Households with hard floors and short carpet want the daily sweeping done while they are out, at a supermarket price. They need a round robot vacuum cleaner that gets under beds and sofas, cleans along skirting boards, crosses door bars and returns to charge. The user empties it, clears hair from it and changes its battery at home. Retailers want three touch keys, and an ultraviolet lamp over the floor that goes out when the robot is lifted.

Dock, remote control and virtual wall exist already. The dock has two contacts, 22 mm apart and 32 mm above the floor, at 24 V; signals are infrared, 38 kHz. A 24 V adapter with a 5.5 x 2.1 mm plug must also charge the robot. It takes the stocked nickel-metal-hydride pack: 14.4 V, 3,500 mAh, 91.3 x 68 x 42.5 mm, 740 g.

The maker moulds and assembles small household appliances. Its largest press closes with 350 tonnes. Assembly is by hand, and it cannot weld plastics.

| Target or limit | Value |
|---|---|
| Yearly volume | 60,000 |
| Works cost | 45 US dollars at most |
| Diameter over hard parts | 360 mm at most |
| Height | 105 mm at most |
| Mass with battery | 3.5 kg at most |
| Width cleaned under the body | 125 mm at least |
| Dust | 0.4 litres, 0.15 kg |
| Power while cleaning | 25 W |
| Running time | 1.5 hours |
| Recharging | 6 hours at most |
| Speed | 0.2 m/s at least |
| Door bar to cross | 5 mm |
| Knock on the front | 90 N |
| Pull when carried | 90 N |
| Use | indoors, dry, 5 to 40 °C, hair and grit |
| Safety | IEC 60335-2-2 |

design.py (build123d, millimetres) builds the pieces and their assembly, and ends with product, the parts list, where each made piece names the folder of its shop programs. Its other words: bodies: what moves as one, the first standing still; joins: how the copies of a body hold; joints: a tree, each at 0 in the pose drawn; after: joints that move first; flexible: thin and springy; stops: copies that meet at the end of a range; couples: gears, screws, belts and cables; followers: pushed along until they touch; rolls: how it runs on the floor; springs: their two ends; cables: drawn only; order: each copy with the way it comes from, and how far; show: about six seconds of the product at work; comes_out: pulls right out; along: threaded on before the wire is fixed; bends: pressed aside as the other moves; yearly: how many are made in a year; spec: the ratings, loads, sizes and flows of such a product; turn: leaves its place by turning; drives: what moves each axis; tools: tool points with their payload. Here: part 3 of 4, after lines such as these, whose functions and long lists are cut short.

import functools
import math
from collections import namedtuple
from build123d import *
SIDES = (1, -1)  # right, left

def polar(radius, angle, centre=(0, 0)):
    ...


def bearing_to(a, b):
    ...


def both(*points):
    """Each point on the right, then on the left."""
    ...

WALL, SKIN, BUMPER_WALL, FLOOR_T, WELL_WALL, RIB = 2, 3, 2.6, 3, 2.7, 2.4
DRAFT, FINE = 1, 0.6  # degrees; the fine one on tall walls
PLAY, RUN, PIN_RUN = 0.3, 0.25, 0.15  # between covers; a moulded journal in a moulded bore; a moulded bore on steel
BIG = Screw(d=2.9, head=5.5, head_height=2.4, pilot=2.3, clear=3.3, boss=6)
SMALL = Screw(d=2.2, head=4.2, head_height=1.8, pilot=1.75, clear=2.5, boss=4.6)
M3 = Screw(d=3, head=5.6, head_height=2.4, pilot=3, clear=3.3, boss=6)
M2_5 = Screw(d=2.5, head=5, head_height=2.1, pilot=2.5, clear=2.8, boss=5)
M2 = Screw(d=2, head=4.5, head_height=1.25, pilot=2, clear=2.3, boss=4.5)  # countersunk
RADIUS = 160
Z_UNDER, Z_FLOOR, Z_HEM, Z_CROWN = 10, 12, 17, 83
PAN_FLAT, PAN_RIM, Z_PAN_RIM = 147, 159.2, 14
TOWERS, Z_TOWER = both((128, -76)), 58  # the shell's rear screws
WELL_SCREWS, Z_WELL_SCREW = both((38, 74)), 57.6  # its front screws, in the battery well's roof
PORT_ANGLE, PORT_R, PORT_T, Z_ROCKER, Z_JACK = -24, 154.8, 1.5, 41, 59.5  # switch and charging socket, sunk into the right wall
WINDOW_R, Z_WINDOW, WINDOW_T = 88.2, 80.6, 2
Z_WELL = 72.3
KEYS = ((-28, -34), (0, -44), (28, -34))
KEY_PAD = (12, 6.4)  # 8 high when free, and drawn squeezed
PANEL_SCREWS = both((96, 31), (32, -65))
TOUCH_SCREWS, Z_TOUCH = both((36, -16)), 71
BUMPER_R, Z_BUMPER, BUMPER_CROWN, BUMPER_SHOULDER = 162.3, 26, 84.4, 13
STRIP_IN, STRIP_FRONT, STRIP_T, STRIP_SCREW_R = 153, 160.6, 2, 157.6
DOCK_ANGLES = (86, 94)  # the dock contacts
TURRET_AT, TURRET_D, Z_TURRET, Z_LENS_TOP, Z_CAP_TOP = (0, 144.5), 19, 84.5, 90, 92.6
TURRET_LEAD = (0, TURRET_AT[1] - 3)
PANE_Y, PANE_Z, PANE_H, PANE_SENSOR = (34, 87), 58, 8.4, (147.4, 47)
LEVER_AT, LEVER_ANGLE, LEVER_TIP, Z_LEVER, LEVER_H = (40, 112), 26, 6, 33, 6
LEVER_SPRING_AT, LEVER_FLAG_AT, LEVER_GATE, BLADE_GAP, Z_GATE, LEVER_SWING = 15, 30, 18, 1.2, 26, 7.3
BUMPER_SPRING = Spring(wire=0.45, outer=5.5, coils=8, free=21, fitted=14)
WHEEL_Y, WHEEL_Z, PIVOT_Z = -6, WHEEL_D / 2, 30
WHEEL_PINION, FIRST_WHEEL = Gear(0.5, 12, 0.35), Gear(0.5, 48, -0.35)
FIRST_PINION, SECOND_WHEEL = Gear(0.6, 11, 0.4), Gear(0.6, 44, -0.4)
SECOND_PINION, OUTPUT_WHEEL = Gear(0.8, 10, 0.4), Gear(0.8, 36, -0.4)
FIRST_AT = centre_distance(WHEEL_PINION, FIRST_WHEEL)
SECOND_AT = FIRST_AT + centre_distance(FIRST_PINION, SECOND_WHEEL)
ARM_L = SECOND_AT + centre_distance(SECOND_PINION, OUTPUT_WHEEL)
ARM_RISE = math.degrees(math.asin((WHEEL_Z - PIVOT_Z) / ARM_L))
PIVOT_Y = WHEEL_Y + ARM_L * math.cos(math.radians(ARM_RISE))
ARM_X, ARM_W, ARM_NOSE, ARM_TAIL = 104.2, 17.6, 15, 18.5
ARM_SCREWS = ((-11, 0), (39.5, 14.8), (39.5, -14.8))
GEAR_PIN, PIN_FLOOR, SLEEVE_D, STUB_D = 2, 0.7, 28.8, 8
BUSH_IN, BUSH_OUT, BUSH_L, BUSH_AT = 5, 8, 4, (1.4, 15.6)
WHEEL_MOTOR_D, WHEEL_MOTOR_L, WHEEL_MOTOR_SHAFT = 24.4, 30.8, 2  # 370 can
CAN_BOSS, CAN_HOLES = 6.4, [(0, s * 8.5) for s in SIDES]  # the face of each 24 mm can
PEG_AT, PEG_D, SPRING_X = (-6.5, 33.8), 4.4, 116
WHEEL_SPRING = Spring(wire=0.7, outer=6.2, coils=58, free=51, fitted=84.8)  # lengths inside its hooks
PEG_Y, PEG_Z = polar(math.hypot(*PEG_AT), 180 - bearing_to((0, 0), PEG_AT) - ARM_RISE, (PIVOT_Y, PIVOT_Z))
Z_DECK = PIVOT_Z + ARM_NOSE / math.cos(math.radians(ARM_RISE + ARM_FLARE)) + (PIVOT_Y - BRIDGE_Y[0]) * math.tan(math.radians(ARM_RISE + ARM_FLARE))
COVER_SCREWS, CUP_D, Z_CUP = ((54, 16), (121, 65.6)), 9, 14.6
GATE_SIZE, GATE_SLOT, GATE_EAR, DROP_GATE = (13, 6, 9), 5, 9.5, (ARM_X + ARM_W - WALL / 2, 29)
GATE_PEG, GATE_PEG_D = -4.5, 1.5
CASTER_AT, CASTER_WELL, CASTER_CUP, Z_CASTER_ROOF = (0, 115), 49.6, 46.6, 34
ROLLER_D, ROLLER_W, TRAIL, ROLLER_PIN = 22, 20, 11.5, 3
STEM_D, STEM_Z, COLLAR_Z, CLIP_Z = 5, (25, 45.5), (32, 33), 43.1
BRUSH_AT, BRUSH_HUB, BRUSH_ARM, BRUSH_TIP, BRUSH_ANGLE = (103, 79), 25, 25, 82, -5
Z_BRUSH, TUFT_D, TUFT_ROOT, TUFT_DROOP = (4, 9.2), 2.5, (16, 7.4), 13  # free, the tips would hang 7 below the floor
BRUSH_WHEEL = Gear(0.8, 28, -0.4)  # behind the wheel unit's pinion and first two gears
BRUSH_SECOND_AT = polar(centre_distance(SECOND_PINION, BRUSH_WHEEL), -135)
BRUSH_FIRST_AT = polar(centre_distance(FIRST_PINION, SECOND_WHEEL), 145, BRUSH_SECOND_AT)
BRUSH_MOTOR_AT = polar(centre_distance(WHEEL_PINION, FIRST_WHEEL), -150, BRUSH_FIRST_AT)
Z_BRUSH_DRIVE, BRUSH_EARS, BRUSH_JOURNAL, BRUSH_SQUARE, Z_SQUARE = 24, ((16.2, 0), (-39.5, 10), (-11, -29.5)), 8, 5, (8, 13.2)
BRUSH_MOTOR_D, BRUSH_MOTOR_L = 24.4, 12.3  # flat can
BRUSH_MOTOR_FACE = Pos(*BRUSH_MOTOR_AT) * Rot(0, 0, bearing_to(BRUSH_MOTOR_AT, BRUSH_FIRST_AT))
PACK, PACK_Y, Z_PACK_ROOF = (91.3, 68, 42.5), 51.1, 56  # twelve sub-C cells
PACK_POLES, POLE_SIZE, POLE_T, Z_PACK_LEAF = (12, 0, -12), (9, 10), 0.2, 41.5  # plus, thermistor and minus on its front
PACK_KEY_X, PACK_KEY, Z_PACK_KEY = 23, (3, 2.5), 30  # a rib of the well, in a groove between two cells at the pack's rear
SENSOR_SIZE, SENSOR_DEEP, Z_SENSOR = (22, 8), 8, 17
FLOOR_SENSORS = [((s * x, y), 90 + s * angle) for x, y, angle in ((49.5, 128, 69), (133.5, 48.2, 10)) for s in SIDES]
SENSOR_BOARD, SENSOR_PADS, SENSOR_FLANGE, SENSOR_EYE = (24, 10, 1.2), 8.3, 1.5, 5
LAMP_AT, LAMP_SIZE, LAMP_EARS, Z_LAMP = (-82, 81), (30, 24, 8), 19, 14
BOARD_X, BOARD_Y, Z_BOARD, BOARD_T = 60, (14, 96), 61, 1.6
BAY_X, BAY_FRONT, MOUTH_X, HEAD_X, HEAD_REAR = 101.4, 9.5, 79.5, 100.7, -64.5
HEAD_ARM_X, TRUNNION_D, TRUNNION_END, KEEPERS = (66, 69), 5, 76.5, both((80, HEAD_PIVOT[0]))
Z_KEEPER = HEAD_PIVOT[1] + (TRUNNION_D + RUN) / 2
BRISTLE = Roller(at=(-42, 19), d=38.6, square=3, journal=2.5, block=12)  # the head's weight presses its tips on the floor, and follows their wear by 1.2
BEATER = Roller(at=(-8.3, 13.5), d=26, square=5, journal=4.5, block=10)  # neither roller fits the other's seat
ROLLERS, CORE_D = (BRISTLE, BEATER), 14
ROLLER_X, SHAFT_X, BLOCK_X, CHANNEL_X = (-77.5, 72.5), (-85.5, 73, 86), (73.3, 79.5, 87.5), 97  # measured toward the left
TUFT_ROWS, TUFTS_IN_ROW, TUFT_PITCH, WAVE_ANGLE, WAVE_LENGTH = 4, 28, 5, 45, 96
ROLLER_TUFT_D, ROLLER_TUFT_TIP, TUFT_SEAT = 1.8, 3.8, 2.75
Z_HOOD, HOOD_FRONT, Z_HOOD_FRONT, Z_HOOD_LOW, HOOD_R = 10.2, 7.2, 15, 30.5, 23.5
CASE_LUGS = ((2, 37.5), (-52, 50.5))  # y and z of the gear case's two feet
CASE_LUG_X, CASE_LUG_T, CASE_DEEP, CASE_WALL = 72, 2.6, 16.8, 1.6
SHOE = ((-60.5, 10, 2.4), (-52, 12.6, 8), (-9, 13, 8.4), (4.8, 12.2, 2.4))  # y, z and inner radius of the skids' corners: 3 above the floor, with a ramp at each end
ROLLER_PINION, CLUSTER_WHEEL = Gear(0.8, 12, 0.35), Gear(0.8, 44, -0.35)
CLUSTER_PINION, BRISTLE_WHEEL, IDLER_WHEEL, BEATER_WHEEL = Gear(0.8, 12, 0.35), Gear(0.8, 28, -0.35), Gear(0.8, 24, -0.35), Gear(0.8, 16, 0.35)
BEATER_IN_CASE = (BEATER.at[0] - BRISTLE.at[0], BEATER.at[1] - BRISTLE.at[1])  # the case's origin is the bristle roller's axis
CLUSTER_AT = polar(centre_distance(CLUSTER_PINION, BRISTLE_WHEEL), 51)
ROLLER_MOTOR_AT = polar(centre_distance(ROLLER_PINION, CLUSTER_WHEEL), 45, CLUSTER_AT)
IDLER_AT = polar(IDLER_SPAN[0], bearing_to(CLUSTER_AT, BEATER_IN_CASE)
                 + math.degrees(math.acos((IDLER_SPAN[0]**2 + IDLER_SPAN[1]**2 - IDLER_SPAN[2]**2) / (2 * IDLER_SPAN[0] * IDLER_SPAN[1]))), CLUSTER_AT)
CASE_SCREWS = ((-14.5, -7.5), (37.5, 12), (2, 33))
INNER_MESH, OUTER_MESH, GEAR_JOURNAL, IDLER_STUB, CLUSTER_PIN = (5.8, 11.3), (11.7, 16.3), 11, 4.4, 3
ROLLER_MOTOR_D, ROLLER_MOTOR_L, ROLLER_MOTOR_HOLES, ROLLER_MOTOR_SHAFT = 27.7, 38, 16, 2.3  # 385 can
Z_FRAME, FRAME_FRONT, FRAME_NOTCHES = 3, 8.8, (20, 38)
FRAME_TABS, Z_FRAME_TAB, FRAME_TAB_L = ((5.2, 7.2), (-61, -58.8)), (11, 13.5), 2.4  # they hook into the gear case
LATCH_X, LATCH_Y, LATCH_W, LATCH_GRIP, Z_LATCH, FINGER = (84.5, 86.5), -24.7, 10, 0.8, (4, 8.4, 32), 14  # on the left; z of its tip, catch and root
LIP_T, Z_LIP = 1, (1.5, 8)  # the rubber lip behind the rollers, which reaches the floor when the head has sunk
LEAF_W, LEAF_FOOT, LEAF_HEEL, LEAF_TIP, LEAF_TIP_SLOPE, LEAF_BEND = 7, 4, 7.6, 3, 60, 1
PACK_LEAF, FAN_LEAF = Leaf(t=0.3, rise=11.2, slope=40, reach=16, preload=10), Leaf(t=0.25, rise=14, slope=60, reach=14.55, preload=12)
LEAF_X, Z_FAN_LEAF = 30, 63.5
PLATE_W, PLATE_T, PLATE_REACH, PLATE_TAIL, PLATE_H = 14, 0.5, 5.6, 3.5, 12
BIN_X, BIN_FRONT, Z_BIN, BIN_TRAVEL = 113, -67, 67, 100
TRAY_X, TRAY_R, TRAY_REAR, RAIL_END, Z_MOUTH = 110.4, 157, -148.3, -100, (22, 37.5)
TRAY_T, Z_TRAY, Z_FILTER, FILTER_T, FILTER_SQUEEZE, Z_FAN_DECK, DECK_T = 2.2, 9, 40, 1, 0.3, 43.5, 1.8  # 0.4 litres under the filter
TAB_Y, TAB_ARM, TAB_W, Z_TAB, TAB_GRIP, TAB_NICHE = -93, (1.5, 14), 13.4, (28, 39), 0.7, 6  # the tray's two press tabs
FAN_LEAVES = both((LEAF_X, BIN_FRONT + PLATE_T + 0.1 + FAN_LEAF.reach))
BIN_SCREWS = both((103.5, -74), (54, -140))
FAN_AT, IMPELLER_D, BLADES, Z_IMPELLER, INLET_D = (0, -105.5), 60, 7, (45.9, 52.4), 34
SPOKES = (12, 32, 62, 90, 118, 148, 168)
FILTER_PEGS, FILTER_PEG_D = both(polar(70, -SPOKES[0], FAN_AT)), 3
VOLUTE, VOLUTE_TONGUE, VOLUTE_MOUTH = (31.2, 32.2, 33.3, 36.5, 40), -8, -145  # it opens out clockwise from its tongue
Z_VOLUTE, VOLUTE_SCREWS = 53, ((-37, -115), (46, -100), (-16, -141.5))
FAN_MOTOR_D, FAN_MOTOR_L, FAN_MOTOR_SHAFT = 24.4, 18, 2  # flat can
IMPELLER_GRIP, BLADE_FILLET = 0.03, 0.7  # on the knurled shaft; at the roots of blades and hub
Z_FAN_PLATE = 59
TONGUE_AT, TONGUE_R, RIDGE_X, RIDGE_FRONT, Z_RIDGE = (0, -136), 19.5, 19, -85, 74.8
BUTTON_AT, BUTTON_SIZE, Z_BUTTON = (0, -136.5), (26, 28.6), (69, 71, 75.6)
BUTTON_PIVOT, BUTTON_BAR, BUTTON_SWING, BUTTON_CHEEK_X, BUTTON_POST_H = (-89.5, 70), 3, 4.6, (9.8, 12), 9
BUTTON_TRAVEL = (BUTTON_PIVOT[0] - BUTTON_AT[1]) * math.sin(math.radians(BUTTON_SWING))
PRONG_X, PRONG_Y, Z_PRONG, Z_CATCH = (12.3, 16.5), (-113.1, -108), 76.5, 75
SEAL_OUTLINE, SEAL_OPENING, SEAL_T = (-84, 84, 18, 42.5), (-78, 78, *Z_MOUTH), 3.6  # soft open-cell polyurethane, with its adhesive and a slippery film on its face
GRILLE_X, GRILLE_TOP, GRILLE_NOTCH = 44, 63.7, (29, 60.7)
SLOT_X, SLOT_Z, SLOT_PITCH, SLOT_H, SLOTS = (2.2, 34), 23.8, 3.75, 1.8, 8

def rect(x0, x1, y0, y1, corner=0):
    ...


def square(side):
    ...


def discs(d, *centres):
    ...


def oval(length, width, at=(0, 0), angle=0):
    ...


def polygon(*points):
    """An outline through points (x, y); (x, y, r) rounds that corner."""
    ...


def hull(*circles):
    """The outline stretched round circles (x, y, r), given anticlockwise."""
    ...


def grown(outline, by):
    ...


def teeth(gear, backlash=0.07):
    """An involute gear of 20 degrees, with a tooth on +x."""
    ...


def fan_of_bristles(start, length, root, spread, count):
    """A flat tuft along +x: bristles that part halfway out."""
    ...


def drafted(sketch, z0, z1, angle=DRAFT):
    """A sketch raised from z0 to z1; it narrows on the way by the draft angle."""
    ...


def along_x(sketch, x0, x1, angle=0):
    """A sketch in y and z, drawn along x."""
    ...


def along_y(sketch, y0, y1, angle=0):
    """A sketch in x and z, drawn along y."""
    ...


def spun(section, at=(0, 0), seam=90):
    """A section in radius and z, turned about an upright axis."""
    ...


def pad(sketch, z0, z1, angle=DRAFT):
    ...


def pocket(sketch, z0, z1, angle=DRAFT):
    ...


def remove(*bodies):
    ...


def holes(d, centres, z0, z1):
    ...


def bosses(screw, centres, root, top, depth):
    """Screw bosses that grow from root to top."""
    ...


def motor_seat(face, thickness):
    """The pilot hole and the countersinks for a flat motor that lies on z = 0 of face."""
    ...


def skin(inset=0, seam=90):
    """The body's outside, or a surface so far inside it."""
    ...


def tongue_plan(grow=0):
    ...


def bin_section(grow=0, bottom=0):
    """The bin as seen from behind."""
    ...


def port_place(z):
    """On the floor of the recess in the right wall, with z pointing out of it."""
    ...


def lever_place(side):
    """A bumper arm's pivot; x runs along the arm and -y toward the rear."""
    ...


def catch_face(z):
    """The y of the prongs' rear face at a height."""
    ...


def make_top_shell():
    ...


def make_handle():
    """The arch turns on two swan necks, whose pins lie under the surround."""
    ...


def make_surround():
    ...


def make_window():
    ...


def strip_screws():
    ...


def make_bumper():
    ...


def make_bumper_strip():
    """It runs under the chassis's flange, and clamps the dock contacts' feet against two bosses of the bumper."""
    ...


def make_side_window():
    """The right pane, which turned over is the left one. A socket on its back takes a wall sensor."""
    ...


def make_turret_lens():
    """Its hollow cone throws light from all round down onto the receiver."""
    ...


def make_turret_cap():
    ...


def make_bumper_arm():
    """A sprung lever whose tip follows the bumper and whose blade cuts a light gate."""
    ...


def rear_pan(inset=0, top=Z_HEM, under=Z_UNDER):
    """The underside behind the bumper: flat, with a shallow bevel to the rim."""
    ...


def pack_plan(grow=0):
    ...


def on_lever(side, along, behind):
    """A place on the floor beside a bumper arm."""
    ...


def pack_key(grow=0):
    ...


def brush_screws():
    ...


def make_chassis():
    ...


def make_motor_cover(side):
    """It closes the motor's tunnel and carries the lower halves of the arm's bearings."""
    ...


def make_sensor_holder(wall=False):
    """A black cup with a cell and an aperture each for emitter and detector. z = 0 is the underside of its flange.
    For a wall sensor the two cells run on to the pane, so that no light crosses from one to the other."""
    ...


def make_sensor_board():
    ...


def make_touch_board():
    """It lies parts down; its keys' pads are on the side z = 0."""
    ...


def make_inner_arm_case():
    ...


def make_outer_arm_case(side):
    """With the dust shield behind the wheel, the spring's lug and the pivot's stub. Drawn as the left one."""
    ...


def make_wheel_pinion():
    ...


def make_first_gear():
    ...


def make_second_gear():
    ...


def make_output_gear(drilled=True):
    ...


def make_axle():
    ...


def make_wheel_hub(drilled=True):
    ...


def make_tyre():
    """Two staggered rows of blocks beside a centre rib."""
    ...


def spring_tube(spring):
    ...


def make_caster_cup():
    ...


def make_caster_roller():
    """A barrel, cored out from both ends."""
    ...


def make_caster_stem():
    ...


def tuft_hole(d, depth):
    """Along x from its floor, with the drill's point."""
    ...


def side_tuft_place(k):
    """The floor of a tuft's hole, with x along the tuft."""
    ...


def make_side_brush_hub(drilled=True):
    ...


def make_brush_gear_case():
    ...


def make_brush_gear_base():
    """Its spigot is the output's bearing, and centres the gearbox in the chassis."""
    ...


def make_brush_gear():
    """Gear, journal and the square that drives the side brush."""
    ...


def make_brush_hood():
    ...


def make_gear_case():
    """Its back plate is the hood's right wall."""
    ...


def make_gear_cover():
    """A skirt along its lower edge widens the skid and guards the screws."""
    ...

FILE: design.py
def make_socket_gear(wheel, roller):
    """Its journal runs in the case and takes a roller's square end."""
    socket, deep = roller.square + 0.15, -SHAFT_X[0] - MOUTH_X + 0.3
    with BuildPart() as gear:
        pad(teeth(wheel), *INNER_MESH, 0)
        pad(discs(GEAR_JOURNAL), INNER_MESH[0], -0.3)
        pocket(square(socket), deep, -1, -DRAFT)
        pocket(square(socket + 1.2), -0.3, 0.5, 40)
        pocket(discs(2.4), INNER_MESH[1], deep + 1.5)
        if wheel.teeth > 20:
            pocket(discs(16.4) - discs(5), INNER_MESH[1], deep + 1.5, 2)
    return gear.part


def make_roller_shaft(roller):
    """A square bar along z, with a journal at its far end."""
    start, shoulder, end = SHAFT_X
    with BuildPart() as shaft:
        pad(square(roller.square), start, shoulder, 0)
        pad(discs(roller.journal), shoulder, end, 0)
        chamfer(shaft.edges().sort_by(Axis.Z)[-1], 0.4)
    return shaft.part


def tuft_places():
    """The floors of the bristle roller's holes, in wavy rows that are each set on by a quarter of the pitch; x points along the tuft."""
    count = TUFT_ROWS * TUFTS_IN_ROW
    stations = [TUFT_PITCH / TUFT_ROWS * (k - (count - 1) / 2) for k in range(count)]
    return [Pos(0, 0, sum(ROLLER_X) / 2 + z) * Rot(0, 0, 360 / TUFT_ROWS * k + WAVE_ANGLE * math.cos(2 * math.pi * z / WAVE_LENGTH)) * Pos(TUFT_SEAT, 0, 0)
            for k, z in enumerate(stations)]


def make_bristle_core(drilled=True):
    start, end = ROLLER_X
    with BuildPart() as core:
        pad(discs(CORE_D), start + 1, end - 1, 0)
        for z, way in ((start, 1), (end, -1)):
            add(spun(polygon((0, z), (9, z + 0.7 * way), (9, z + 2 * way), (0, z + 3.2 * way))))
        pocket(square(BRISTLE.square), start, end, 0)
        if drilled:
            add([place * tuft_hole(ROLLER_TUFT_D, 6) for place in tuft_places()], mode=Mode.SUBTRACT)
    return core.part


def make_beater():
    """Four rubber vanes on a sleeve, stiffened by small ribs."""
    (start, end), tip = ROLLER_X, BEATER.d / 2
    with BuildSketch() as section:
        Circle(4.6)
        with PolarLocations(0, 4):
            add(polygon((0, -1.1), (tip, -0.6), (tip, 0.6), (0, 1.1)))
    with BuildPart() as beater:
        pad(section.sketch, start + 4, end - 4, 0)
        pad(discs(10), start, start + 4, 0)
        pad(discs(10), end - 4, end, 0)
        for k in range(4):
            z = start + (end - start) * (k + 1) / 5
            pad(polygon(*(polar(tip - 2.5, 90 * n) for n in range(4))), z - 0.8, z + 0.8, 0)
        pocket(square(BEATER.square), start, end, 0)
    return beater.part


def make_roller_bush(roller):
    nose, start, end = BLOCK_X
    half = roller.block / 2
    with BuildPart() as bush:
        pad(rect(-half, half, -half, half, 1), start, end, FINE)
        pad(discs(roller.journal + 4.9), start, nose)
        if roller is BRISTLE:
            pocket(square(roller.block - 3.2) - discs(roller.journal + 3.2), end, start + 1.8)
        pocket(discs(roller.journal + PIN_RUN), SHAFT_X[2] + 0.3, nose, -0.5)
    return bush.part


def skid(inset=0):
    """The left skid seen from the side, like the gear case's."""
    return hull(*((y, z, r + CASE_WALL - inset) for y, z, r in SHOE), (-28, 30, 20))


def finger_well(grow=0):
    return rect(-MOUTH_X - 1.8 + grow, -LATCH_X[1] - FINGER - 3, LATCH_Y - FINGER / 2 - grow, LATCH_Y + FINGER / 2 + grow)


def latch_slot():
    return rect(-MOUTH_X - 1.9, -LATCH_X[1] - 0.1, LATCH_Y - LATCH_W / 2 - PLAY, LATCH_Y + LATCH_W / 2 + PLAY)


def bush_notch():
    (y, z), half = BEATER.at, BEATER.block / 2
    return drafted(rect(-MOUTH_X - 3, 1 - MOUTH_X, y - half - 0.3, y + half + 0.3), z - half - 0.1, Z_UNDER, 0)


def make_roller_frame():
    """The left skid, which holds the bushes in the hood, and two bars; the rear one closes the tunnel under the bin's mouth.
    The bars' ends hook into the gear case, and the hood's latch carries the skid."""
    end, plan, floor = MOUTH_X - 0.2, rect(-HEAD_X, -MOUTH_X, -80, 20), Z_FRAME + 1
    rebate, scoop_y, inner = HEAD_REAR + LIP_T, BRISTLE.at[0] - 15.5, HOOD_FRONT - WALL
    rear_bar = polygon((HEAD_REAR, Z_UNDER), (HEAD_REAR, Z_LIP[1]), (rebate, Z_LIP[1]), (rebate + 0.05, Z_FRAME), (scoop_y, Z_FRAME), (scoop_y, floor), (HEAD_REAR + 3, Z_LIP[1]),
                       (HEAD_REAR + 1.8, Z_FLOOR), (HEAD_REAR + 1.65, Z_MOUTH[0]), (HEAD_REAR + 0.12, Z_MOUTH[0]))
    front_bar = polygon((inner - 0.05, 7.4), (FRAME_FRONT - 0.1, 8.8), (FRAME_FRONT, Z_UNDER), (FRAME_FRONT - 0.1, Z_HOOD_FRONT - 0.2), (inner + 0.05, Z_HOOD_FRONT - 0.2))
    between_walls = drafted(rect(0.5 - MOUTH_X, end, -80, 20), Z_UNDER, 30, FINE) + drafted(rect(-MOUTH_X - 1.7, end, -80, 20), Z_UNDER, 0, FINE)
    with BuildPart() as frame:
        add(along_x(skid(), -HEAD_X - 1, 1 - MOUTH_X) & drafted(plan, Z_UNDER, 0))
        remove(along_x(skid(1.8), -HEAD_X, -MOUTH_X) & drafted(grown(plan, -1.7), Z_UNDER, 0))
        add([along_x(bar, -MOUTH_X - 2, MOUTH_X) & between_walls for bar in (rear_bar, front_bar)])
        for s in SIDES:
            pocket(rect(s * FRAME_NOTCHES[0], s * FRAME_NOTCHES[1], HOOD_FRONT, 12), Z_UNDER, 20, -FINE)
            pocket(rect(s * FRAME_NOTCHES[0], s * FRAME_NOTCHES[1], HOOD_FRONT, 12), Z_UNDER, 0, -FINE)
        add(along_x(rect(HEAD_REAR + 1.3, FRAME_TABS[1][1], floor, Z_FRAME_TAB[1]), end - 3, MOUTH_X) & between_walls & drafted(rect(end - 2.6, 90, -80, FRAME_TABS[1][1]), 0, 20, FINE))
        for y0, y1 in FRAME_TABS:
            pad(rect(end - 2, MOUTH_X + FRAME_TAB_L, y0, y1), *Z_FRAME_TAB, 0)
        for roller in ROLLERS:
            y, z = roller.at
            pad(rect(-BLOCK_X[1] - 1, -BLOCK_X[2] - 2, y - 1, y + 1), floor, z - roller.block / 2 - 0.1, FINE)
            pad(rect(-BLOCK_X[2] - 0.1, WALL + 0.35 - CHANNEL_X, y - 1.1, y + 1.1), floor, z - 1, FINE)
        remove(bush_notch())
        pad(finger_well(1.6) & grown(plan, -0.3), floor, Z_UNDER)
        pocket(finger_well(), 0, Z_LATCH[1] + 0.05)
        pocket(latch_slot(), Z_LATCH[1], Z_UNDER, 0)
    return frame.part


def make_floor_lip():
    """A strip close over the floor behind the rollers, so that the air comes in over the dirt ahead and crumbs are held back."""
    with BuildPart() as lip:
        pad(rect(1 - MOUTH_X, MOUTH_X - 1, Z_LIP[0], Z_LIP[1] - 0.1), 0, LIP_T, 0)
    return lip.part


def bent_strip(path, thickness, width, radius):
    """A strip of that width along x, bent through the points (y, z) of its middle."""
    with BuildPart() as strip:
        with BuildSketch(Plane.YZ):
            with BuildLine():
                FilletPolyline(*path, radius=radius + thickness / 2)
            trace(line_width=thickness)
        extrude(amount=width / 2, both=True)
    return strip.part


def make_contact_plate():
    """A nickel-plated angle for the dock and the fan; its screw is at the origin."""
    middle = PLATE_T / 2
    with BuildPart() as plate:
        add(bent_strip([(-PLATE_TAIL, middle), (PLATE_REACH - middle, middle), (PLATE_REACH - middle, PLATE_H)], PLATE_T, PLATE_W, PLATE_T))
        holes(SMALL.clear, [(0, 0)], -1, 1)
    return plate.part


def leaf_path(leaf):
    heel = (-LEAF_HEEL, leaf.t / 2)
    nose = polar(leaf.rise, 180 - leaf.slope, heel)
    return [(LEAF_FOOT, leaf.t / 2), heel, nose, polar(LEAF_TIP, LEAF_TIP_SLOPE, nose)]


def make_contact_leaf(leaf):
    """It presses rearward, on a pole of the pack or on a contact of the bin."""
    with BuildPart() as strip:
        add(bent_strip(leaf_path(leaf), leaf.t, LEAF_W, LEAF_BEND))
        holes(SMALL.clear, [(0, 0)], -1, 1)
    return strip.part


# Dust bin

def tray_plan(grow=0):
    """The dust chamber's walls, set back behind the exhaust panel."""
    with BuildSketch() as sketch:
        Circle(TRAY_R + grow)
        add(rect(-TRAY_X - grow, TRAY_X + grow, TRAY_REAR - grow, BIN_FRONT + grow), mode=Mode.INTERSECT)
    return sketch.sketch


def tab_niches(grow=0):
    """The walls are set in behind the two press tabs."""
    half = TAB_ARM[1] / 2 + 3 + grow
    return [rect(s * (TRAY_X - TAB_NICHE - grow), s * 130, TAB_Y - half, TAB_Y + half) for s in SIDES]


def tray_inside(grow=0):
    """The dust chamber: the walls bulge round the four screws and the two niches."""
    r = 4.9 - grow
    outward = [(x * 1.2, y + 20) if abs(x) > 100 else (x * 1.2, y * 1.2) for x, y in BIN_SCREWS]
    return tray_plan(grow - TRAY_T) - [hull((*at, r), (*far, r + 14)) for at, far in zip(BIN_SCREWS, outward)] - tab_niches(TRAY_T - grow)


def press_tab():
    """The right one: a springy arm that stands on the tray's floor, with a barbed pad that lies in a window of the cover."""
    (thick, wide), (low, top), face = TAB_ARM, Z_TAB, TRAY_X - 0.1
    tip = BIN_X - WALL - (low - Z_HEM) * math.tan(math.radians(FINE)) + TAB_GRIP
    barb = polygon((face - 1, low), (tip, low), (tip - 0.1, top - 3.5), (face - 0.4, top), (face - 1, top))
    return drafted(rect(face - thick - 0.3, face, TAB_Y - wide / 2, TAB_Y + wide / 2), Z_TRAY + WALL, top, 0.5) + \
        (along_y(barb, TAB_Y - TAB_W, TAB_Y + TAB_W) & drafted(rect(100, 120, TAB_Y - TAB_W / 2, TAB_Y + TAB_W / 2), low, top))


def tray_mouth():
    return along_y(rect(*SEAL_OPENING), BIN_FRONT - TRAY_T - 1, BIN_FRONT + 30, -FINE)

def make_bin_tray():
    """It snaps into the bin's cover by a tab on each side; with both pressed in, it comes off for emptying and for the filter."""
    floor = Z_TRAY + TRAY_T
    outline = polygon(*((s * x, y) for s in SIDES for x, y in ((TRAY_X, BIN_FRONT), (TRAY_X, RAIL_END - 1), (BIN_X, RAIL_END - 1), (BIN_X, -170))[::s]))
    with BuildPart() as tray:
        add(rear_pan(under=Z_TRAY) & drafted(outline, Z_TRAY, 30, FINE))
        pad(tray_plan(), Z_HEM - 1, Z_FAN_DECK, FINE)
        pad(rect(-9, 9, -RADIUS + 1.2, -152, 1.5), Z_PAN_RIM + 1, Z_TRAY + 1, 12)  # skid
        dish = spun(polygon((0, floor), (PAN_FLAT - 0.3, floor), (PAN_RIM, Z_PAN_RIM + TRAY_T - 0.2), (PAN_RIM, 60), (0, 60)))
        remove(drafted(tray_inside(0.35), Z_FAN_DECK, Z_UNDER, FINE) & dish)
        remove(drafted(rect(-41, 41, -170, TRAY_REAR - 0.3) & discs(2 * TRAY_R), Z_HEM, 0) & dish)
        remove(*(drafted(niche, Z_FAN_DECK, Z_UNDER, FINE) & dish for niche in tab_niches()))
        remove(tray_mouth())
        pad(discs(8.8, *BIN_SCREWS), Z_FAN_DECK, Z_HEM - 2, -FINE)
        # ledges under the filter's frame
        for s in SIDES:
            pad(rect(s * (TRAY_X - TAB_NICHE - 5), s * (TRAY_X - TAB_NICHE - 1), TAB_Y - 0.9, TAB_Y + 0.9), floor - 1, Z_FILTER - WALL, FINE)
            pad(rect(s * 24, s * 25.8, TRAY_REAR + 1, TRAY_REAR + 5.5), floor - 0.5, Z_FILTER - WALL, FINE)
            pad(rect(s * 84, s * 85.8, BIN_FRONT - 5.5, BIN_FRONT - 1), floor - 1, Z_FILTER - WALL, FINE)
        pocket(discs(7, *BIN_SCREWS), 0, Z_FAN_DECK, FINE)  # the heads of the deck's screws locate it
        add([press_tab(), press_tab().mirror(Plane.YZ)])
    return tray.part


def filter_spokes(width):
    """Rim, hub and spokes under the filter."""
    edge = tray_inside(-0.1)
    with BuildSketch() as sketch:
        with Locations(FAN_AT):
            for angle in SPOKES:
                Rectangle(260, width, rotation=angle)
            Circle(17)
            Circle(17 - width, mode=Mode.SUBTRACT)
        add(tray_inside(-1), mode=Mode.INTERSECT)
        add(edge - tray_inside(-3))
    return sketch.sketch


def make_filter_frame():
    """It is pushed onto two pegs of the fan deck, so that frame and felt stay behind when the tray is emptied."""
    with BuildPart() as frame:
        pad(filter_spokes(2) + discs(7, *FILTER_PEGS), Z_FILTER - WALL, Z_FILTER, 0)
        holes(FILTER_PEG_D, FILTER_PEGS, Z_FILTER - WALL, Z_FILTER)
    return frame.part


def make_filter():
    with BuildPart() as felt:
        pad(tray_inside(-0.1), 0, FILTER_T, 0)
        holes(FILTER_PEG_D + 0.5, FILTER_PEGS, 0, FILTER_T)
    return felt.part


def fan_contacts():
    return both((LEAF_X, BIN_FRONT - PLATE_REACH + PLATE_T + 0.1))


def make_fan_deck():
    """The floor of the fan room. Its ribs hold the filter down against the suction."""
    top, cloth = Z_FAN_DECK + DECK_T, Z_FILTER + FILTER_T - FILTER_SQUEEZE
    with BuildPart() as deck:
        pad(tray_plan(-0.1), Z_FAN_DECK, top, 0)
        pad(tray_inside(-0.2) - tray_inside(-1.6), Z_FAN_DECK, cloth, 0)
        for angle in (0, 20, 160, 180, 200, 340, 90, 270):
            pad((Pos(*FAN_AT) * Rot(0, 0, angle) * rect(INLET_D / 2 + 0.5, 130, -0.7, 0.7)) & tray_inside(-1), Z_FAN_DECK, cloth, 0)
        pad(discs(FILTER_PEG_D + 0.6, *FILTER_PEGS), Z_FAN_DECK, Z_FILTER + FILTER_T, 0)
        add([spun(polygon((0, Z_FILTER - WALL - 0.6), (FILTER_PEG_D / 2 - 0.4, Z_FILTER - WALL - 0.6), (FILTER_PEG_D / 2 + 0.05, Z_FILTER - WALL),
                          (FILTER_PEG_D / 2 + 0.05, Z_FAN_DECK), (0, Z_FAN_DECK)), at) for at in FILTER_PEGS])
        bosses(SMALL, VOLUTE_SCREWS, top - 1, Z_VOLUTE, 8)
        bosses(SMALL, fan_contacts(), top - 1, Z_FAN_PLATE, 11)
        holes(INLET_D, [FAN_AT], 30, 50)
        holes(BIG.clear, BIN_SCREWS, Z_FAN_DECK, 50)
    return deck.part


def volute_plan(grow=0):
    """A spiral of two arcs, and the outlet toward the rear."""
    radii, tongue_x, mouth = [r + grow for r in VOLUTE], VOLUTE_TONGUE - grow, VOLUTE_MOUTH - 5 * (grow <= 0)
    points = [polar(r, angle, FAN_AT) for r, angle in zip(radii, (270 + math.degrees(math.asin(tongue_x / radii[0])), 180, 95, 45, 0))]
    with BuildSketch() as sketch:
        with BuildLine():
            ThreePointArc(*points[:3])
            ThreePointArc(*points[2:])
            Polyline(points[-1], (points[-1][0], mouth), (tongue_x, mouth), points[0])
        make_face()
    return sketch.sketch


def make_fan_housing():
    """The volute. On its roof are the motor's seat, the post that stops the button, and two that close the bearings of the button's bar."""
    top = Z_VOLUTE + DECK_T
    with BuildPart() as housing:
        pad(volute_plan(1.7), Z_VOLUTE, Z_FAN_DECK + DECK_T)
        pocket(volute_plan(), Z_VOLUTE, Z_FAN_DECK, -DRAFT)
        ears = [hull((*at, 3.4), (*polar(9, bearing_to(at, FAN_AT), at), 5)) for at in VOLUTE_SCREWS]
        pad(volute_plan(1.75) + ears, Z_VOLUTE, top, 0)
        pad(discs(7.8, BUTTON_AT), top, top + BUTTON_POST_H, FINE)
        pocket(discs(4.4, BUTTON_AT), Z_VOLUTE, top + BUTTON_POST_H - DECK_T)
        (y, z), (x0, x1) = BUTTON_PIVOT, BUTTON_CHEEK_X
        for s in SIDES:
            pad(rect(s * x0, s * x1, y - 1.5, y + 1.5), top, z - BUTTON_BAR / 2 - 0.1, FINE)
        motor_seat(Pos(*FAN_AT, top) * Rot(180, 0, 0), DECK_T)
        holes(SMALL.clear, VOLUTE_SCREWS, Z_VOLUTE, 60)
    return housing.part


def make_impeller():
    """It turns clockwise seen from above; its backward-curved blades hang from the back plate."""
    (low, top), tip = Z_IMPELLER, IMPELLER_D / 2
    with BuildSketch() as blade:
        with BuildLine() as camber:
            ThreePointArc(polar(INLET_D / 2 - 1.5, 0), polar(22.5, 25), polar(tip - 0.9, 43))
        SlotArc(camber.edge(), 1.3)
    with BuildPart() as impeller:
        pad(discs(IMPELLER_D + 2 * BLADE_FILLET), top - 1.4, top, 0)
        for k in range(BLADES):
            pad(Rot(0, 0, 360 / BLADES * k) * blade.sketch, top - 1.4, low)
        pad(discs(6.4), top - 1.4, low + 0.4, 8)
        underside = impeller.faces().filter_by(Plane.XY).sort_by(Axis.Z)[-2]
        fillet([edge for root in underside.inner_wires() for edge in root.edges()], BLADE_FILLET)
        add(drafted(discs(IMPELLER_D), low, top, 0), mode=Mode.INTERSECT)  # the fillets run out at the rim
        holes(FAN_MOTOR_SHAFT - IMPELLER_GRIP, [(0, 0)], 40, 60)
    return impeller.part


def bin_form(inset=0):
    """The bin's box, the tongue that rises into the deck, and the ridge over the motor and the catch."""
    box = along_y(bin_section(-inset), -50, -170) & drafted(rect(-130, 130, -180, BIN_FRONT + 0.18 - inset), 0, 80, FINE)
    tongue = drafted(tongue_plan(0.1 - inset), 60, 90)
    ridge = drafted(polygon((inset - RIDGE_X, -132), (RIDGE_X - inset, -132), (RIDGE_X - inset, RIDGE_FRONT - inset, 3 - inset), (inset - RIDGE_X, RIDGE_FRONT - inset, 3 - inset)), 60, Z_RIDGE - inset * 0.9)
    return (box + tongue + ridge) & skin(inset)


def grille_outline(grow=0, bottom=Z_HEM):
    half, top, (notch, dip) = GRILLE_X + grow, GRILLE_TOP + grow, (GRILLE_NOTCH[0] - grow, GRILLE_NOTCH[1] + grow)
    flare = (top - bottom) * math.tan(math.radians(FINE))
    return polygon((-half - flare, bottom), (half + flare, bottom), (half, top), (notch + 1.5, top), (notch, dip), (-notch, dip), (-notch - 1.5, top), (-half, top))


def button_plan(grow=0):
    return oval(BUTTON_SIZE[1] + 2 * grow, BUTTON_SIZE[0] + 2 * grow, BUTTON_AT, 90)


def bin_cover_openings():
    """The notches that open downward: the front over the deck, the contacts' windows and the exhaust panel's."""
    return [drafted(rect(-TRAY_X - 0.7, TRAY_X + 0.7, BIN_FRONT - 4, -60), 0, Z_FAN_DECK + DECK_T, FINE), along_y(grille_outline(0.25, 0), -140, -170)] + \
           [drafted(rect(x - PLATE_W / 2 - 0.9, x + PLATE_W / 2 + 0.9, BIN_FRONT - 4, -60), 0, Z_FAN_PLATE + PLATE_T + 0.15, FINE) for x, _ in fan_contacts()]


def tab_window(side):
    """A fingertip goes in; its edges locate the tab, and so hold the tray against the seal's push."""
    half = TAB_W / 2 + 0.2
    return along_x(rect(TAB_Y - half, TAB_Y + half, Z_TAB[0] - 0.1, Z_TAB[1] + 3, 0.3), side * (BIN_X - WALL - 1), side * (BIN_X + 40), -FINE)


def button_well(grow=0):
    """The button's plan, with room behind it for its swing."""
    return oval(BUTTON_SIZE[1] + 0.4 + 2 * grow, BUTTON_SIZE[0] + 2 * grow, (BUTTON_AT[0], BUTTON_AT[1] - 0.2), 90)


def make_bin_cover():
    with BuildPart() as cover:
        add(bin_form())
        remove(bin_form(WALL), *bin_cover_openings())
        add(drafted(button_well(1.8), Z_BUTTON[1], 90, -FINE) & skin(0.8))
        pocket(button_well(0.2), Z_BUTTON[1] - 1, 90, -FINE)
        bosses(BIG, BIN_SCREWS, Z_BIN - 1, Z_FAN_DECK + DECK_T, 16)
        (y, z), (x0, x1), r = BUTTON_PIVOT, BUTTON_CHEEK_X, BUTTON_BAR / 2 + 0.1
        for s in SIDES:
            pocket(rect(s * (PRONG_X[0] - PLAY), s * (PRONG_X[1] + PLAY), catch_face(Z_RIDGE - WALL) - 0.6, PRONG_Y[1] + PLAY), 70, 80, 0)
            pad(rect(s * x0, s * x1, y - r - 1.8, RIDGE_FRONT - 1), Z_RIDGE - 1, z - BUTTON_BAR / 2)  # the bearings of the button's bar
            remove(along_x(hull((y, z, r), (y, z - 4, r + 0.1)), s * (x0 - 1), s * (x1 + 1)), tab_window(s))
    return cover.part


def wall_layer(outer, inner):
    """A layer of the body's side wall, measured inward."""
    radius = lambda z, inset: (RADIUS - inset - (z - Z_HEM) * math.tan(math.radians(FINE)), z)
    return spun(polygon(radius(0, inner), radius(0, outer), radius(70, outer), radius(70, inner)))


def make_exhaust_panel():
    """It slides up behind the bin's wall by its two flanges, and its two feet stand on the fan deck."""
    with BuildPart() as panel:
        add(along_y(grille_outline(), -140, -170) & wall_layer(0, WALL))
        for s in SIDES:
            add(along_y(rect(s * (GRILLE_X - 3), s * (GRILLE_X + 3), Z_HEM, GRILLE_NOTCH[1]), -140, -170) & wall_layer(WALL + 0.15, WALL + 1.5))
            add(along_y(grille_outline() & rect(s * (GRILLE_X - 3), s * 60, Z_HEM, GRILLE_NOTCH[1]), -140, -170) & wall_layer(1, WALL + 1))
            foot = rect(s * (GRILLE_X - 6), s * (GRILLE_X - 3.2), Z_FAN_DECK + DECK_T + 0.1, Z_FAN_DECK + DECK_T + WALL)
            add(along_y(foot, TRAY_REAR + 2.5, -170, -FINE) & skin(1))
            for k in range(SLOTS):
                z = SLOT_Z + k * SLOT_PITCH
                remove(along_y(rect(s * SLOT_X[0], s * SLOT_X[1], z - SLOT_H / 2, z + SLOT_H / 2, 0.5), -140, -170))
            remove(along_y(rect(s * 14.5, s * 25.5, 57, 58.8), -140, -170))
    return panel.part


def make_release_button():
    """A dished button on a fork that reaches past the motor to a pivot bar; its two prongs catch behind a rib of the shell."""
    low, flange, roof = Z_BUTTON
    prong = polygon((catch_face(flange), flange), (PRONG_Y[1], flange), (PRONG_Y[1] - 0.1, Z_CATCH - 0.4), (catch_face(Z_PRONG) + 1, Z_PRONG), (catch_face(Z_PRONG), Z_PRONG))
    with BuildPart() as button:
        add(drafted(button_plan(), flange, 90, FINE) & skin())
        with Locations((*BUTTON_AT, 77.5 + 60)):
            Sphere(60, mode=Mode.SUBTRACT)
        pad(button_plan(1.6), low, flange, 0)
        for s in SIDES:
            pad(rect(s * PRONG_X[0], s * PRONG_X[1], BUTTON_AT[1], BUTTON_PIVOT[0]), low - 1, flange, 0)
            add(along_x(prong, s * 10, s * 20) & drafted(rect(s * PRONG_X[0], s * PRONG_X[1], -120, -100), flange, 80, FINE))
        add(along_x(discs(BUTTON_BAR, BUTTON_PIVOT), -PRONG_X[1], PRONG_X[1]))
        pocket(button_plan(-1.7), low - 1, roof)
        pad(discs(4.5, BUTTON_AT), roof, Z_VOLUTE + DECK_T + BUTTON_POST_H + BUTTON_TRAVEL + 0.1, FINE)
    return button.part


def make_bin_seal():
    with BuildPart() as seal:
        pad(rect(*SEAL_OUTLINE, 2) - rect(*SEAL_OPENING, 1), 0, SEAL_T, 0)
    return seal.part


# Bought parts

def make_screw(size, length):
    """A pan head with a cross recess; tapping screws have a point."""
    r, head, high = size.d / 2, size.head / 2, size.head_height
    tip = [(r - 0.3, -length), (r, 0.3 - length)] if size.pilot == size.d else [(0.1 * size.d, -length), (r, 0.8 * size.d - length)]
    with BuildPart() as screw:
        add(spun(polygon((0, -length), *tip, (r, 0), (head, 0), (head, 0.55 * high), (0.65 * head, high), (0, high))))
        pocket(rect(-r, r, -0.2 * r, 0.2 * r) + rect(-0.2 * r, 0.2 * r, -r, r), high, 0.4 * high, 0)
    return screw.part


def make_sunk_screw(size, length):
    """A countersunk head with a hexagon socket; its top is z = 0."""
    r = size.d / 2
    with BuildPart() as screw:
        add(spun(polygon((0, -length), (r - 0.2, -length), (r, 0.2 - length), (r, -size.head_height), (size.head / 2, 0), (0, 0))))
        pocket(polygon(*(polar(0.75 * r, 60 * k) for k in range(6))), 0, -0.8, 0)
    return screw.part


def make_pin(d, length):
    with BuildPart() as pin:
        pad(discs(d), 0, length, 0)
        chamfer(pin.edges().filter_by(GeomType.CIRCLE), d / 10)
    return pin.part


def make_ring(bore, outside, height):
    with BuildPart() as ring:
        pad(discs(outside) - discs(bore) if bore else discs(outside), 0, height, 0)
    return ring.part


def make_e_clip():
    with BuildPart() as clip:
        pad(discs(9) - discs(4) - polygon((0, 1.67), (0, -1.67), (5, -2.4), (5, 2.4)), 0, 0.7, 0)
    return clip.part


def make_motor(d, length, boss, shaft, thread, screws, encoder=False):
    """A brushed can motor; its face is z = 0 and its shaft points to +z."""
    with BuildPart() as can:
        pad(discs(d), 0, -length, 0)
        fillet(can.edges().filter_by(GeomType.CIRCLE), 0.6)
        pad(discs(boss), 0, 1.6, 0)
        if encoder:
            pad(discs(d - 1), -length, -length - 1.6, 0)
            pad(discs(14), -length - 1.6, -length - 6, 0)
            pad(rect(-5, 5, 7.5, 13), -length - 1.6, -length - 7, 0)
        holes(shaft + 0.1, [(0, 0)], 2, 1.5 - length)
        holes(thread.d, screws, 0, -4)
    return can.part


def make_motor_shaft(d, length, out):
    with BuildPart() as shaft:
        pad(discs(d), 1.6 - length, out, 0)
        chamfer(shaft.edges().sort_by(Axis.Z)[-1], 0.2)
    return shaft.part


def make_roller_tuft():
    """Nylon bristles, bound at the root and spreading toward their tips; x runs along them."""
    r, root, length = ROLLER_TUFT_D / 2 + 0.04, CORE_D / 2 - TUFT_SEAT + 0.2, BRISTLE.d / 2 - TUFT_SEAT
    with BuildPart() as tuft:
        add(Rot(0, 90, 0) * spun(polygon((0, 0), (r, 0), (r, root), (ROLLER_TUFT_TIP / 2, length - 0.1), (0, length))))
    return tuft.part


def make_side_tuft():
    """Nylon bristles, bound at the root, where x runs along them. They are drawn as the floor bends them: their last 17 lie on it."""
    root, half, droop = BRUSH_ARM - TUFT_ROOT[0] + 0.6, 0.6, math.radians(TUFT_DROOP)
    start, length = polar(root - 0.3, -TUFT_DROOP), BRUSH_TIP - TUFT_ROOT[0]
    level = half - TUFT_ROOT[1]
    landing = (start[0] + (start[1] - level) / math.tan(droop / 2), level)
    with BuildSketch() as side:
        with BuildLine():
            TangentArc(start, landing, tangent=polar(1, -TUFT_DROOP))
            Line(landing, (length + 1, level))
        trace(line_width=2 * half)
    with BuildPart() as tuft:
        add(along_x(discs(TUFT_D + 0.09), 0, root))
        add(Rot(0, -TUFT_DROOP, 0) * (along_y(side.sketch, -10, 10) & drafted(fan_of_bristles(start[0] - 0.5, length, TUFT_D - 0.6, 15, 11), -10, 1, 0)))
    return tuft.part


def make_pack():
    with BuildPart() as pack:
        pad(pack_plan(), 0, PACK[2], 0)
        fillet(pack.edges().filter_by(Plane.XY), 1.5)
        pocket(pack_key(1), Z_PACK_KEY - Z_FLOOR - 2, PACK[2], 0)
        front, (wide, high) = PACK_Y + PACK[1] / 2, POLE_SIZE
        for x in PACK_POLES:
            add(along_y(rect(x - wide / 2, x + wide / 2, PACK[2] - 2 - high, PACK[2] - 2), front, front + POLE_T))
    return pack.part


def make_light_gate():
    """A slotted optical switch with one ear and a locating peg; the slot runs along y."""
    length, width, height = GATE_SIZE
    with BuildPart() as gate:
        pad(rect(-length / 2, length / 2, -width / 2, width / 2), 0, height, 0)
        pad(oval(GATE_EAR + 5, 5, (GATE_EAR / 2, 0)), 0, WALL, 0)
        pocket(rect(-GATE_SLOT / 2, GATE_SLOT / 2, -width, width), 2.5, height, 0)
        holes(SMALL.clear, [(GATE_EAR, 0)], 0, WALL)
        pad(discs(GATE_PEG_D, (GATE_PEG, 0)), 0, -1.8, 0)
    return gate.part


def make_lamp():
    length, width, height = LAMP_SIZE
    with BuildPart() as lamp:
        pad(rect(-length / 2, length / 2, -width / 2, width / 2, 2), 0, height, 0)
        pad(oval(2 * LAMP_EARS + 6, 6), height - WALL, height, 0)
        holes(SMALL.clear, both((LAMP_EARS, 0)), 0, height)
    return lamp.part


def make_receiver():
    with BuildPart() as receiver:
        pad(discs(12), 0, 1.4, 0)
        pad(rect(-3, 3, -2.5, 2.5), 1.4, 3, 0)
    return receiver.part


def make_lead_sleeve():
    """Bonded over the solder joints, it grips a lead that moves with the bumper."""
    with BuildPart() as sleeve:
        add(spun(polygon((2.2, 0), (2.9, 0), (2.9, 1.8), (1.6, 3.4), (1.5, 6), (0.9, 6), (0.9, 3), (2.2, 1.4))))
    return sleeve.part


def make_rocker():
    with BuildPart() as switch:
        pad(rect(-10.5, 10.5, -7.5, 7.5), 0, 2, 0)
        pad(rect(-9.5, 9.5, -6.35, 6.35), 0, -11, 0)
        pad(rect(-3.9, 3.9, -2.4, 2.4), -11, -17.1, 0)
        add(along_y(polygon((-8.3, 2), (8.3, 2), (8.3, 5.1), (0, 3), (-8.3, 2.6)), -5, 5))
        add(along_y(polygon((-10, -1.6), (10, -1.6), (9.4, -6), (-9.4, -6)), -2, 2))  # its snap legs
    return switch.part


def make_jack():
    with BuildPart() as jack:
        pad(discs(10), 0, 2, 0)
        pad(discs(8), 0, -8, 0)
        pad(discs(6.5), -8, -13, 0)
        pocket(discs(5.7) - discs(2), 2, -7, 0)
    return jack.part


def make_jack_nut():
    with BuildPart() as nut:
        with BuildSketch():
            RegularPolygon(6.5, 6, major_radius=False)
            Circle(4, mode=Mode.SUBTRACT)
        extrude(amount=4)
    return nut.part


# Places

DOWN = Rot(180, 0, 0)
CASE = Location(Plane((MOUTH_X, *BRISTLE.at), x_dir=(0, 1, 0), z_dir=(1, 0, 0)))
CASTER, BRUSH = Pos(*CASTER_AT), Pos(*BRUSH_AT) * Rot(0, 0, BRUSH_ANGLE)
BRUSH_BOX = Pos(*BRUSH_AT, Z_BRUSH_DRIVE + ARM_W) * DOWN
ARMS = [Location(Plane((s * ARM_X, PIVOT_Y, PIVOT_Z), x_dir=(0, *polar(1, 180 - ARM_RISE)), z_dir=(s, 0, 0))) for s in SIDES]
SENSORS = [Pos(*at, Z_SENSOR + SENSOR_DEEP) * Rot(0, 0, angle) for at, angle in FLOOR_SENSORS] + \
          [Location(Plane((s * (PANE_SENSOR[0] - SENSOR_DEEP), PANE_SENSOR[1], PANE_Z), x_dir=(0, 1, 0), z_dir=(-s, 0, 0))) for s in SIDES]
SENSOR_BACKS = [place * Pos(0, 0, SENSOR_FLANGE + SENSOR_BOARD[2]) for place in SENSORS]
SLEEVES = [place * Pos(SENSOR_PADS, 0, 0) for place in SENSOR_BACKS[4:]] + [Pos(*TURRET_LEAD, Z_TURRET - 4) * DOWN]
GATES = [Pos(s * DROP_GATE[0], DROP_GATE[1], Z_DECK + WALL) * Rot(0, 0, 90 - 90 * s) for s in SIDES] + \
        [Pos(*on_lever(s, LEVER_FLAG_AT, LEVER_GATE), Z_GATE) * Rot(0, 0, 90 - s * (90 - LEVER_ANGLE)) for s in SIDES]
FAN_LEAF_PLACES = [Pos(*at, Z_FAN_LEAF) * Rot(0, 180, 0) for at in FAN_LEAVES]
DOCK_PLATES = [Pos(*polar(STRIP_SCREW_R, angle), Z_BUMPER - PLATE_T) * Rot(0, 0, angle - 90) for angle in DOCK_ANGLES]


def meshed(phase, driver, driven, direction):
    """How a gear stands whose driver stands at phase; direction is from the driver to it."""
    return direction + 180 + 180 / driven.teeth - (phase - direction) * driver.teeth / driven.teeth


FIRST_TURN = meshed(0, WHEEL_PINION, FIRST_WHEEL, 0)
SECOND_TURN = meshed(FIRST_TURN, FIRST_PINION, SECOND_WHEEL, 0)
OUTPUT_TURN = meshed(SECOND_TURN, SECOND_PINION, OUTPUT_WHEEL, 0)
BRUSH_SECOND_TURN = meshed(-BRUSH_ANGLE, BRUSH_WHEEL, SECOND_PINION, bearing_to((0, 0), BRUSH_SECOND_AT))
BRUSH_FIRST_TURN = meshed(BRUSH_SECOND_TURN, SECOND_WHEEL, FIRST_PINION, bearing_to(BRUSH_SECOND_AT, BRUSH_FIRST_AT))
BRUSH_MOTOR_TURN = meshed(BRUSH_FIRST_TURN, FIRST_WHEEL, WHEEL_PINION, bearing_to(BRUSH_FIRST_AT, BRUSH_MOTOR_AT))
PINION_TURN = meshed(0, CLUSTER_WHEEL, ROLLER_PINION, bearing_to(CLUSTER_AT, ROLLER_MOTOR_AT))
BRISTLE_TURN = meshed(0, CLUSTER_PINION, BRISTLE_WHEEL, bearing_to(CLUSTER_AT, (0, 0)))
IDLER_TURN = meshed(0, CLUSTER_PINION, IDLER_WHEEL, bearing_to(CLUSTER_AT, IDLER_AT))
BEATER_TURN = meshed(IDLER_TURN, IDLER_WHEEL, BEATER_WHEEL, bearing_to(IDLER_AT, BEATER_IN_CASE))


def roller_place(roller, turn=0):
    return Location(Plane((0, *roller.at), x_dir=(0, 1, 0), z_dir=(-1, 0, 0))) * Rot(0, 0, -turn)


def spot(place, *point):
    return tuple((place * Pos(*point)).position)


if __name__ == "__main__":
    big, m3, m2_5, m2 = make_screw(BIG, 9.5), make_screw(M3, 5), make_screw(M2_5, 5), make_sunk_screw(M2, 4)
    big_long = make_screw(BIG, 13)
    small, small_middle, small_long = (make_screw(SMALL, length) for length in (6.5, 9.5, 16))
    gear_pin, bush = make_pin(GEAR_PIN, 16), make_ring(BUSH_IN + 0.04, BUSH_OUT, BUSH_L)
    wheel_motor = make_motor(WHEEL_MOTOR_D, WHEEL_MOTOR_L, CAN_BOSS, WHEEL_MOTOR_SHAFT, M3, CAN_HOLES, encoder=True)
    wheel_shaft = make_motor_shaft(WHEEL_MOTOR_SHAFT, WHEEL_MOTOR_L, 7.5)
    inner_case, wheel_pinion, first_gear, second_gear, output_gear = make_inner_arm_case(), make_wheel_pinion(), make_first_gear(), make_second_gear(), make_output_gear()
    axle, hub, tyre, wheel_spring = make_axle(), make_wheel_hub(), make_tyre(), spring_tube(WHEEL_SPRING)
    holder, wall_holder, sensor_board, gate, pane = make_sensor_holder(), make_sensor_holder(wall=True), make_sensor_board(), make_light_gate(), make_side_window()
    plate, pack_leaf, fan_leaf = make_contact_plate(), make_contact_leaf(PACK_LEAF), make_contact_leaf(FAN_LEAF)
    lever, lever_spring, washer, sleeve = make_bumper_arm(), spring_tube(BUMPER_SPRING), make_ring(2.7, 8, 0.8), make_lead_sleeve()
    key_pad, keeper, roller_tuft, side_tuft = make_ring(0, *KEY_PAD), make_ring(3.2, 12, 1), make_roller_tuft(), make_side_tuft()
    bristles, beater = roller_place(BRISTLE, BRISTLE_TURN), roller_place(BEATER, BEATER_TURN)
    wheels = [arm * Pos(ARM_L, 0, 0) * Rot(0, 0, OUTPUT_TURN) for arm in ARMS]
    fan, lever_top = Pos(*FAN_AT, Z_VOLUTE + DECK_T) * DOWN, Z_LEVER + LEVER_H / 2 + 0.2

    assembly = Compound(children=[
        make_chassis(),  # Chassis-1
        make_top_shell(),  # Top shell-1
        make_surround(),  # Surround-1
        Pos(0, 0, Z_WINDOW - WINDOW_T) * make_window(),  # Touch window-1
        make_handle(),  # Handle-1
        Pos(0, 0, Z_TOUCH + BOARD_T) * Rot(0, 180, 0) * make_touch_board(),  # Touch board-1
        *[Pos(*at, Z_TOUCH + BOARD_T) * key_pad for at in KEYS],  # Key pad
        *[Pos(*at, Z_TOUCH) * DOWN * small for at in TOUCH_SCREWS],  # Touch board screw
        *[Pos(*at, Z_WELL - WALL) * DOWN * small for at in PANEL_SCREWS],  # Surround screw
        *[Pos(*at, Z_TOWER - WALL) * DOWN * big for at in TOWERS],  # Shell screw
        *[Pos(*at, Z_WELL_SCREW) * DOWN * big_long for at in WELL_SCREWS],  # Front shell screw
        port_place(Z_ROCKER) * make_rocker(),  # Power switch-1
        port_place(Z_JACK) * make_jack(),  # Charging socket-1
        port_place(Z_JACK) * Pos(0, 0, -PORT_T) * DOWN * make_jack_nut(),  # Socket nut-1

        make_bumper(),  # Bumper-1
        Pos(0, 0, Z_BUMPER) * make_bumper_strip(),  # Bumper strip-1
        *[Pos(*at, Z_BUMPER - STRIP_T) * DOWN * small_middle for at in strip_screws()],  # Strip screw
        *[place * plate for place in DOCK_PLATES],  # Dock contact
        *[place * pane for place in (Pos(), Pos(0, 0, 2 * PANE_Z) * Rot(0, 180, 0))],  # Side window
        Pos(*TURRET_AT, Z_TURRET) * make_turret_lens(),  # Turret lens-1
        Pos(*TURRET_AT, Z_LENS_TOP) * make_turret_cap(),  # Turret cap-1
        Pos(*TURRET_AT, Z_TURRET - 4) * make_receiver(),  # Infrared receiver-1
        *[lever_place(s) * lever for s in SIDES],  # Bumper arm
        *[lever_place(s) * Pos(LEVER_SPRING_AT, -1.5, 0) * Rot(90, 0, 0) * lever_spring for s in SIDES],  # Bumper spring
        *[Pos(*on_lever(s, 0, 0), lever_top) * washer for s in SIDES],  # Arm washer
        *[Pos(*on_lever(s, 0, 0), lever_top + 0.8) * small for s in SIDES],  # Bumper arm screw
        *[place * gate for place in GATES],  # Light gate
        *[place * Pos(GATE_EAR, 0, WALL) * small for place in GATES],  # Gate screw
        *[place * holder for place in SENSORS[:4]],  # Sensor holder
        *[place * wall_holder for place in SENSORS[4:]],  # Wall sensor holder
        *[place * DOWN * sensor_board for place in SENSOR_BACKS],  # Sensor board
        *[place * small for place in SENSOR_BACKS],  # Sensor screw
        *[place * sleeve for place in SLEEVES],  # Lead sleeve

        *[arm * inner_case for arm in ARMS],  # Inner arm case
        ARMS[0] * make_outer_arm_case(1),  # Right outer arm case-1
        ARMS[1] * make_outer_arm_case(-1),  # Left outer arm case-1
        *[arm * Pos(*at, ARM_W) * small_long for arm in ARMS for at in ARM_SCREWS],  # Arm screw
        *[arm * Rot(0, 0, 90 + 90 * s) * wheel_motor for s, arm in zip(SIDES, ARMS)],  # Wheel motor
        *[arm * wheel_shaft for arm in ARMS],  # Wheel motor rotor
        *[arm * Pos(*at, WALL) * m3 for arm in ARMS for at in CAN_HOLES],  # Wheel motor screw
        *[arm * wheel_pinion for arm in ARMS],  # Wheel pinion
        *[arm * Pos(x, 0, PIN_FLOOR) * gear_pin for arm in ARMS for x in (FIRST_AT, SECOND_AT)],  # Gear pin
        *[arm * Pos(FIRST_AT, 0, 0) * Rot(0, 0, FIRST_TURN) * first_gear for arm in ARMS],  # First gear

        *[arm * Pos(SECOND_AT, 0, 0) * Rot(0, 0, SECOND_TURN) * second_gear for arm in ARMS],  # Second gear
        *[place * output_gear for place in wheels],  # Output gear
        *[place * axle for place in wheels],  # Axle
        *[arm * Pos(ARM_L, 0, z) * bush for arm in ARMS for z in BUSH_AT],  # Axle bush
        *[place * hub for place in wheels],  # Wheel hub
        *[place * tyre for place in wheels],  # Tyre
        *[Pos(s * SPRING_X, PEG_Y + PEG_D / 2, PEG_Z) * Rot(90, 0, 0) * wheel_spring for s in SIDES],  # Wheel spring
        make_motor_cover(1),  # Right motor cover-1
        make_motor_cover(-1),  # Left motor cover-1
        *[Pos(*at, Z_CUP - WALL) * DOWN * big for at in both(*COVER_SCREWS)],  # Cover screw

        CASTER * make_caster_cup(),  # Caster cup-1
        CASTER * make_caster_stem(),  # Caster stem-1
        CASTER * Pos(0, 0, CLIP_Z + 0.02) * make_e_clip(),  # Caster clip-1
        CASTER * Pos(0, -TRAIL, ROLLER_D / 2) * Rot(0, 90, 0) * make_caster_roller(),  # Caster roller-1
        CASTER * Pos(-13, -TRAIL, ROLLER_D / 2) * Rot(0, 90, 0) * make_pin(ROLLER_PIN, 26),  # Caster pin-1
        BRUSH_BOX * make_brush_gear_base(),  # Brush gear base-1
        BRUSH_BOX * make_brush_gear_case(),  # Brush gear case-1
        BRUSH_BOX * BRUSH_MOTOR_FACE * make_motor(BRUSH_MOTOR_D, BRUSH_MOTOR_L, CAN_BOSS, WHEEL_MOTOR_SHAFT, M2, CAN_HOLES),  # Brush motor-1
        *[BRUSH_BOX * BRUSH_MOTOR_FACE * Pos(*at, WALL) * m2 for at in CAN_HOLES],  # Brush motor screw
        BRUSH_BOX * Pos(*BRUSH_MOTOR_AT) * make_motor_shaft(WHEEL_MOTOR_SHAFT, BRUSH_MOTOR_L, 7.5),  # Brush motor rotor-1
        BRUSH_BOX * Pos(*BRUSH_MOTOR_AT) * Rot(0, 0, BRUSH_MOTOR_TURN) * wheel_pinion,  # Wheel pinion-3
        BRUSH_BOX * Pos(*BRUSH_FIRST_AT, ARM_W - PIN_FLOOR) * DOWN * gear_pin,  # Gear pin-5
        BRUSH_BOX * Pos(*BRUSH_SECOND_AT, ARM_W - PIN_FLOOR) * DOWN * gear_pin,  # Gear pin-6
        BRUSH_BOX * Pos(*BRUSH_FIRST_AT) * Rot(0, 0, BRUSH_FIRST_TURN) * first_gear,  # First gear-3
        BRUSH_BOX * Pos(*BRUSH_SECOND_AT) * Rot(0, 0, BRUSH_SECOND_TURN) * second_gear,  # Second gear-3
        BRUSH_BOX * Rot(0, 0, -BRUSH_ANGLE) * make_brush_gear(),  # Brush gear-1
        *[Pos(*at, Z_BRUSH_DRIVE + 2 * WALL) * small_middle for at in brush_screws()],  # Brush drive screw
        BRUSH * make_side_brush_hub(),  # Side brush hub-1
        *[BRUSH * side_tuft_place(k) * side_tuft for k in range(3)],  # Side brush tuft
        BRUSH * Pos(0, 0, 6.4) * DOWN * small,  # Side brush screw-1

        make_brush_hood(),  # Brush hood-1
        *[Pos(*at, Z_KEEPER) * keeper for at in KEEPERS],  # Trunnion washer
        *[Pos(*at, Z_KEEPER + 1) * big for at in KEEPERS],  # Hood screw
        CASE * make_gear_case(),  # Gear case-1
        *[Pos(CASE_LUG_X, y, z + CASE_LUG_T) * big for y, z in CASE_LUGS],  # Gear case screw
        CASE * make_gear_cover(),  # Gear cover-1
        *[CASE * Pos(*at, CASE_DEEP + 1.8) * small_middle for at in CASE_SCREWS],  # Gear cover screw
        CASE * Pos(*ROLLER_MOTOR_AT) * Rot(0, 0, 135) * make_motor(ROLLER_MOTOR_D, ROLLER_MOTOR_L, 10, ROLLER_MOTOR_SHAFT, M2_5, both((ROLLER_MOTOR_HOLES / 2, 0))),  # Roller motor-1
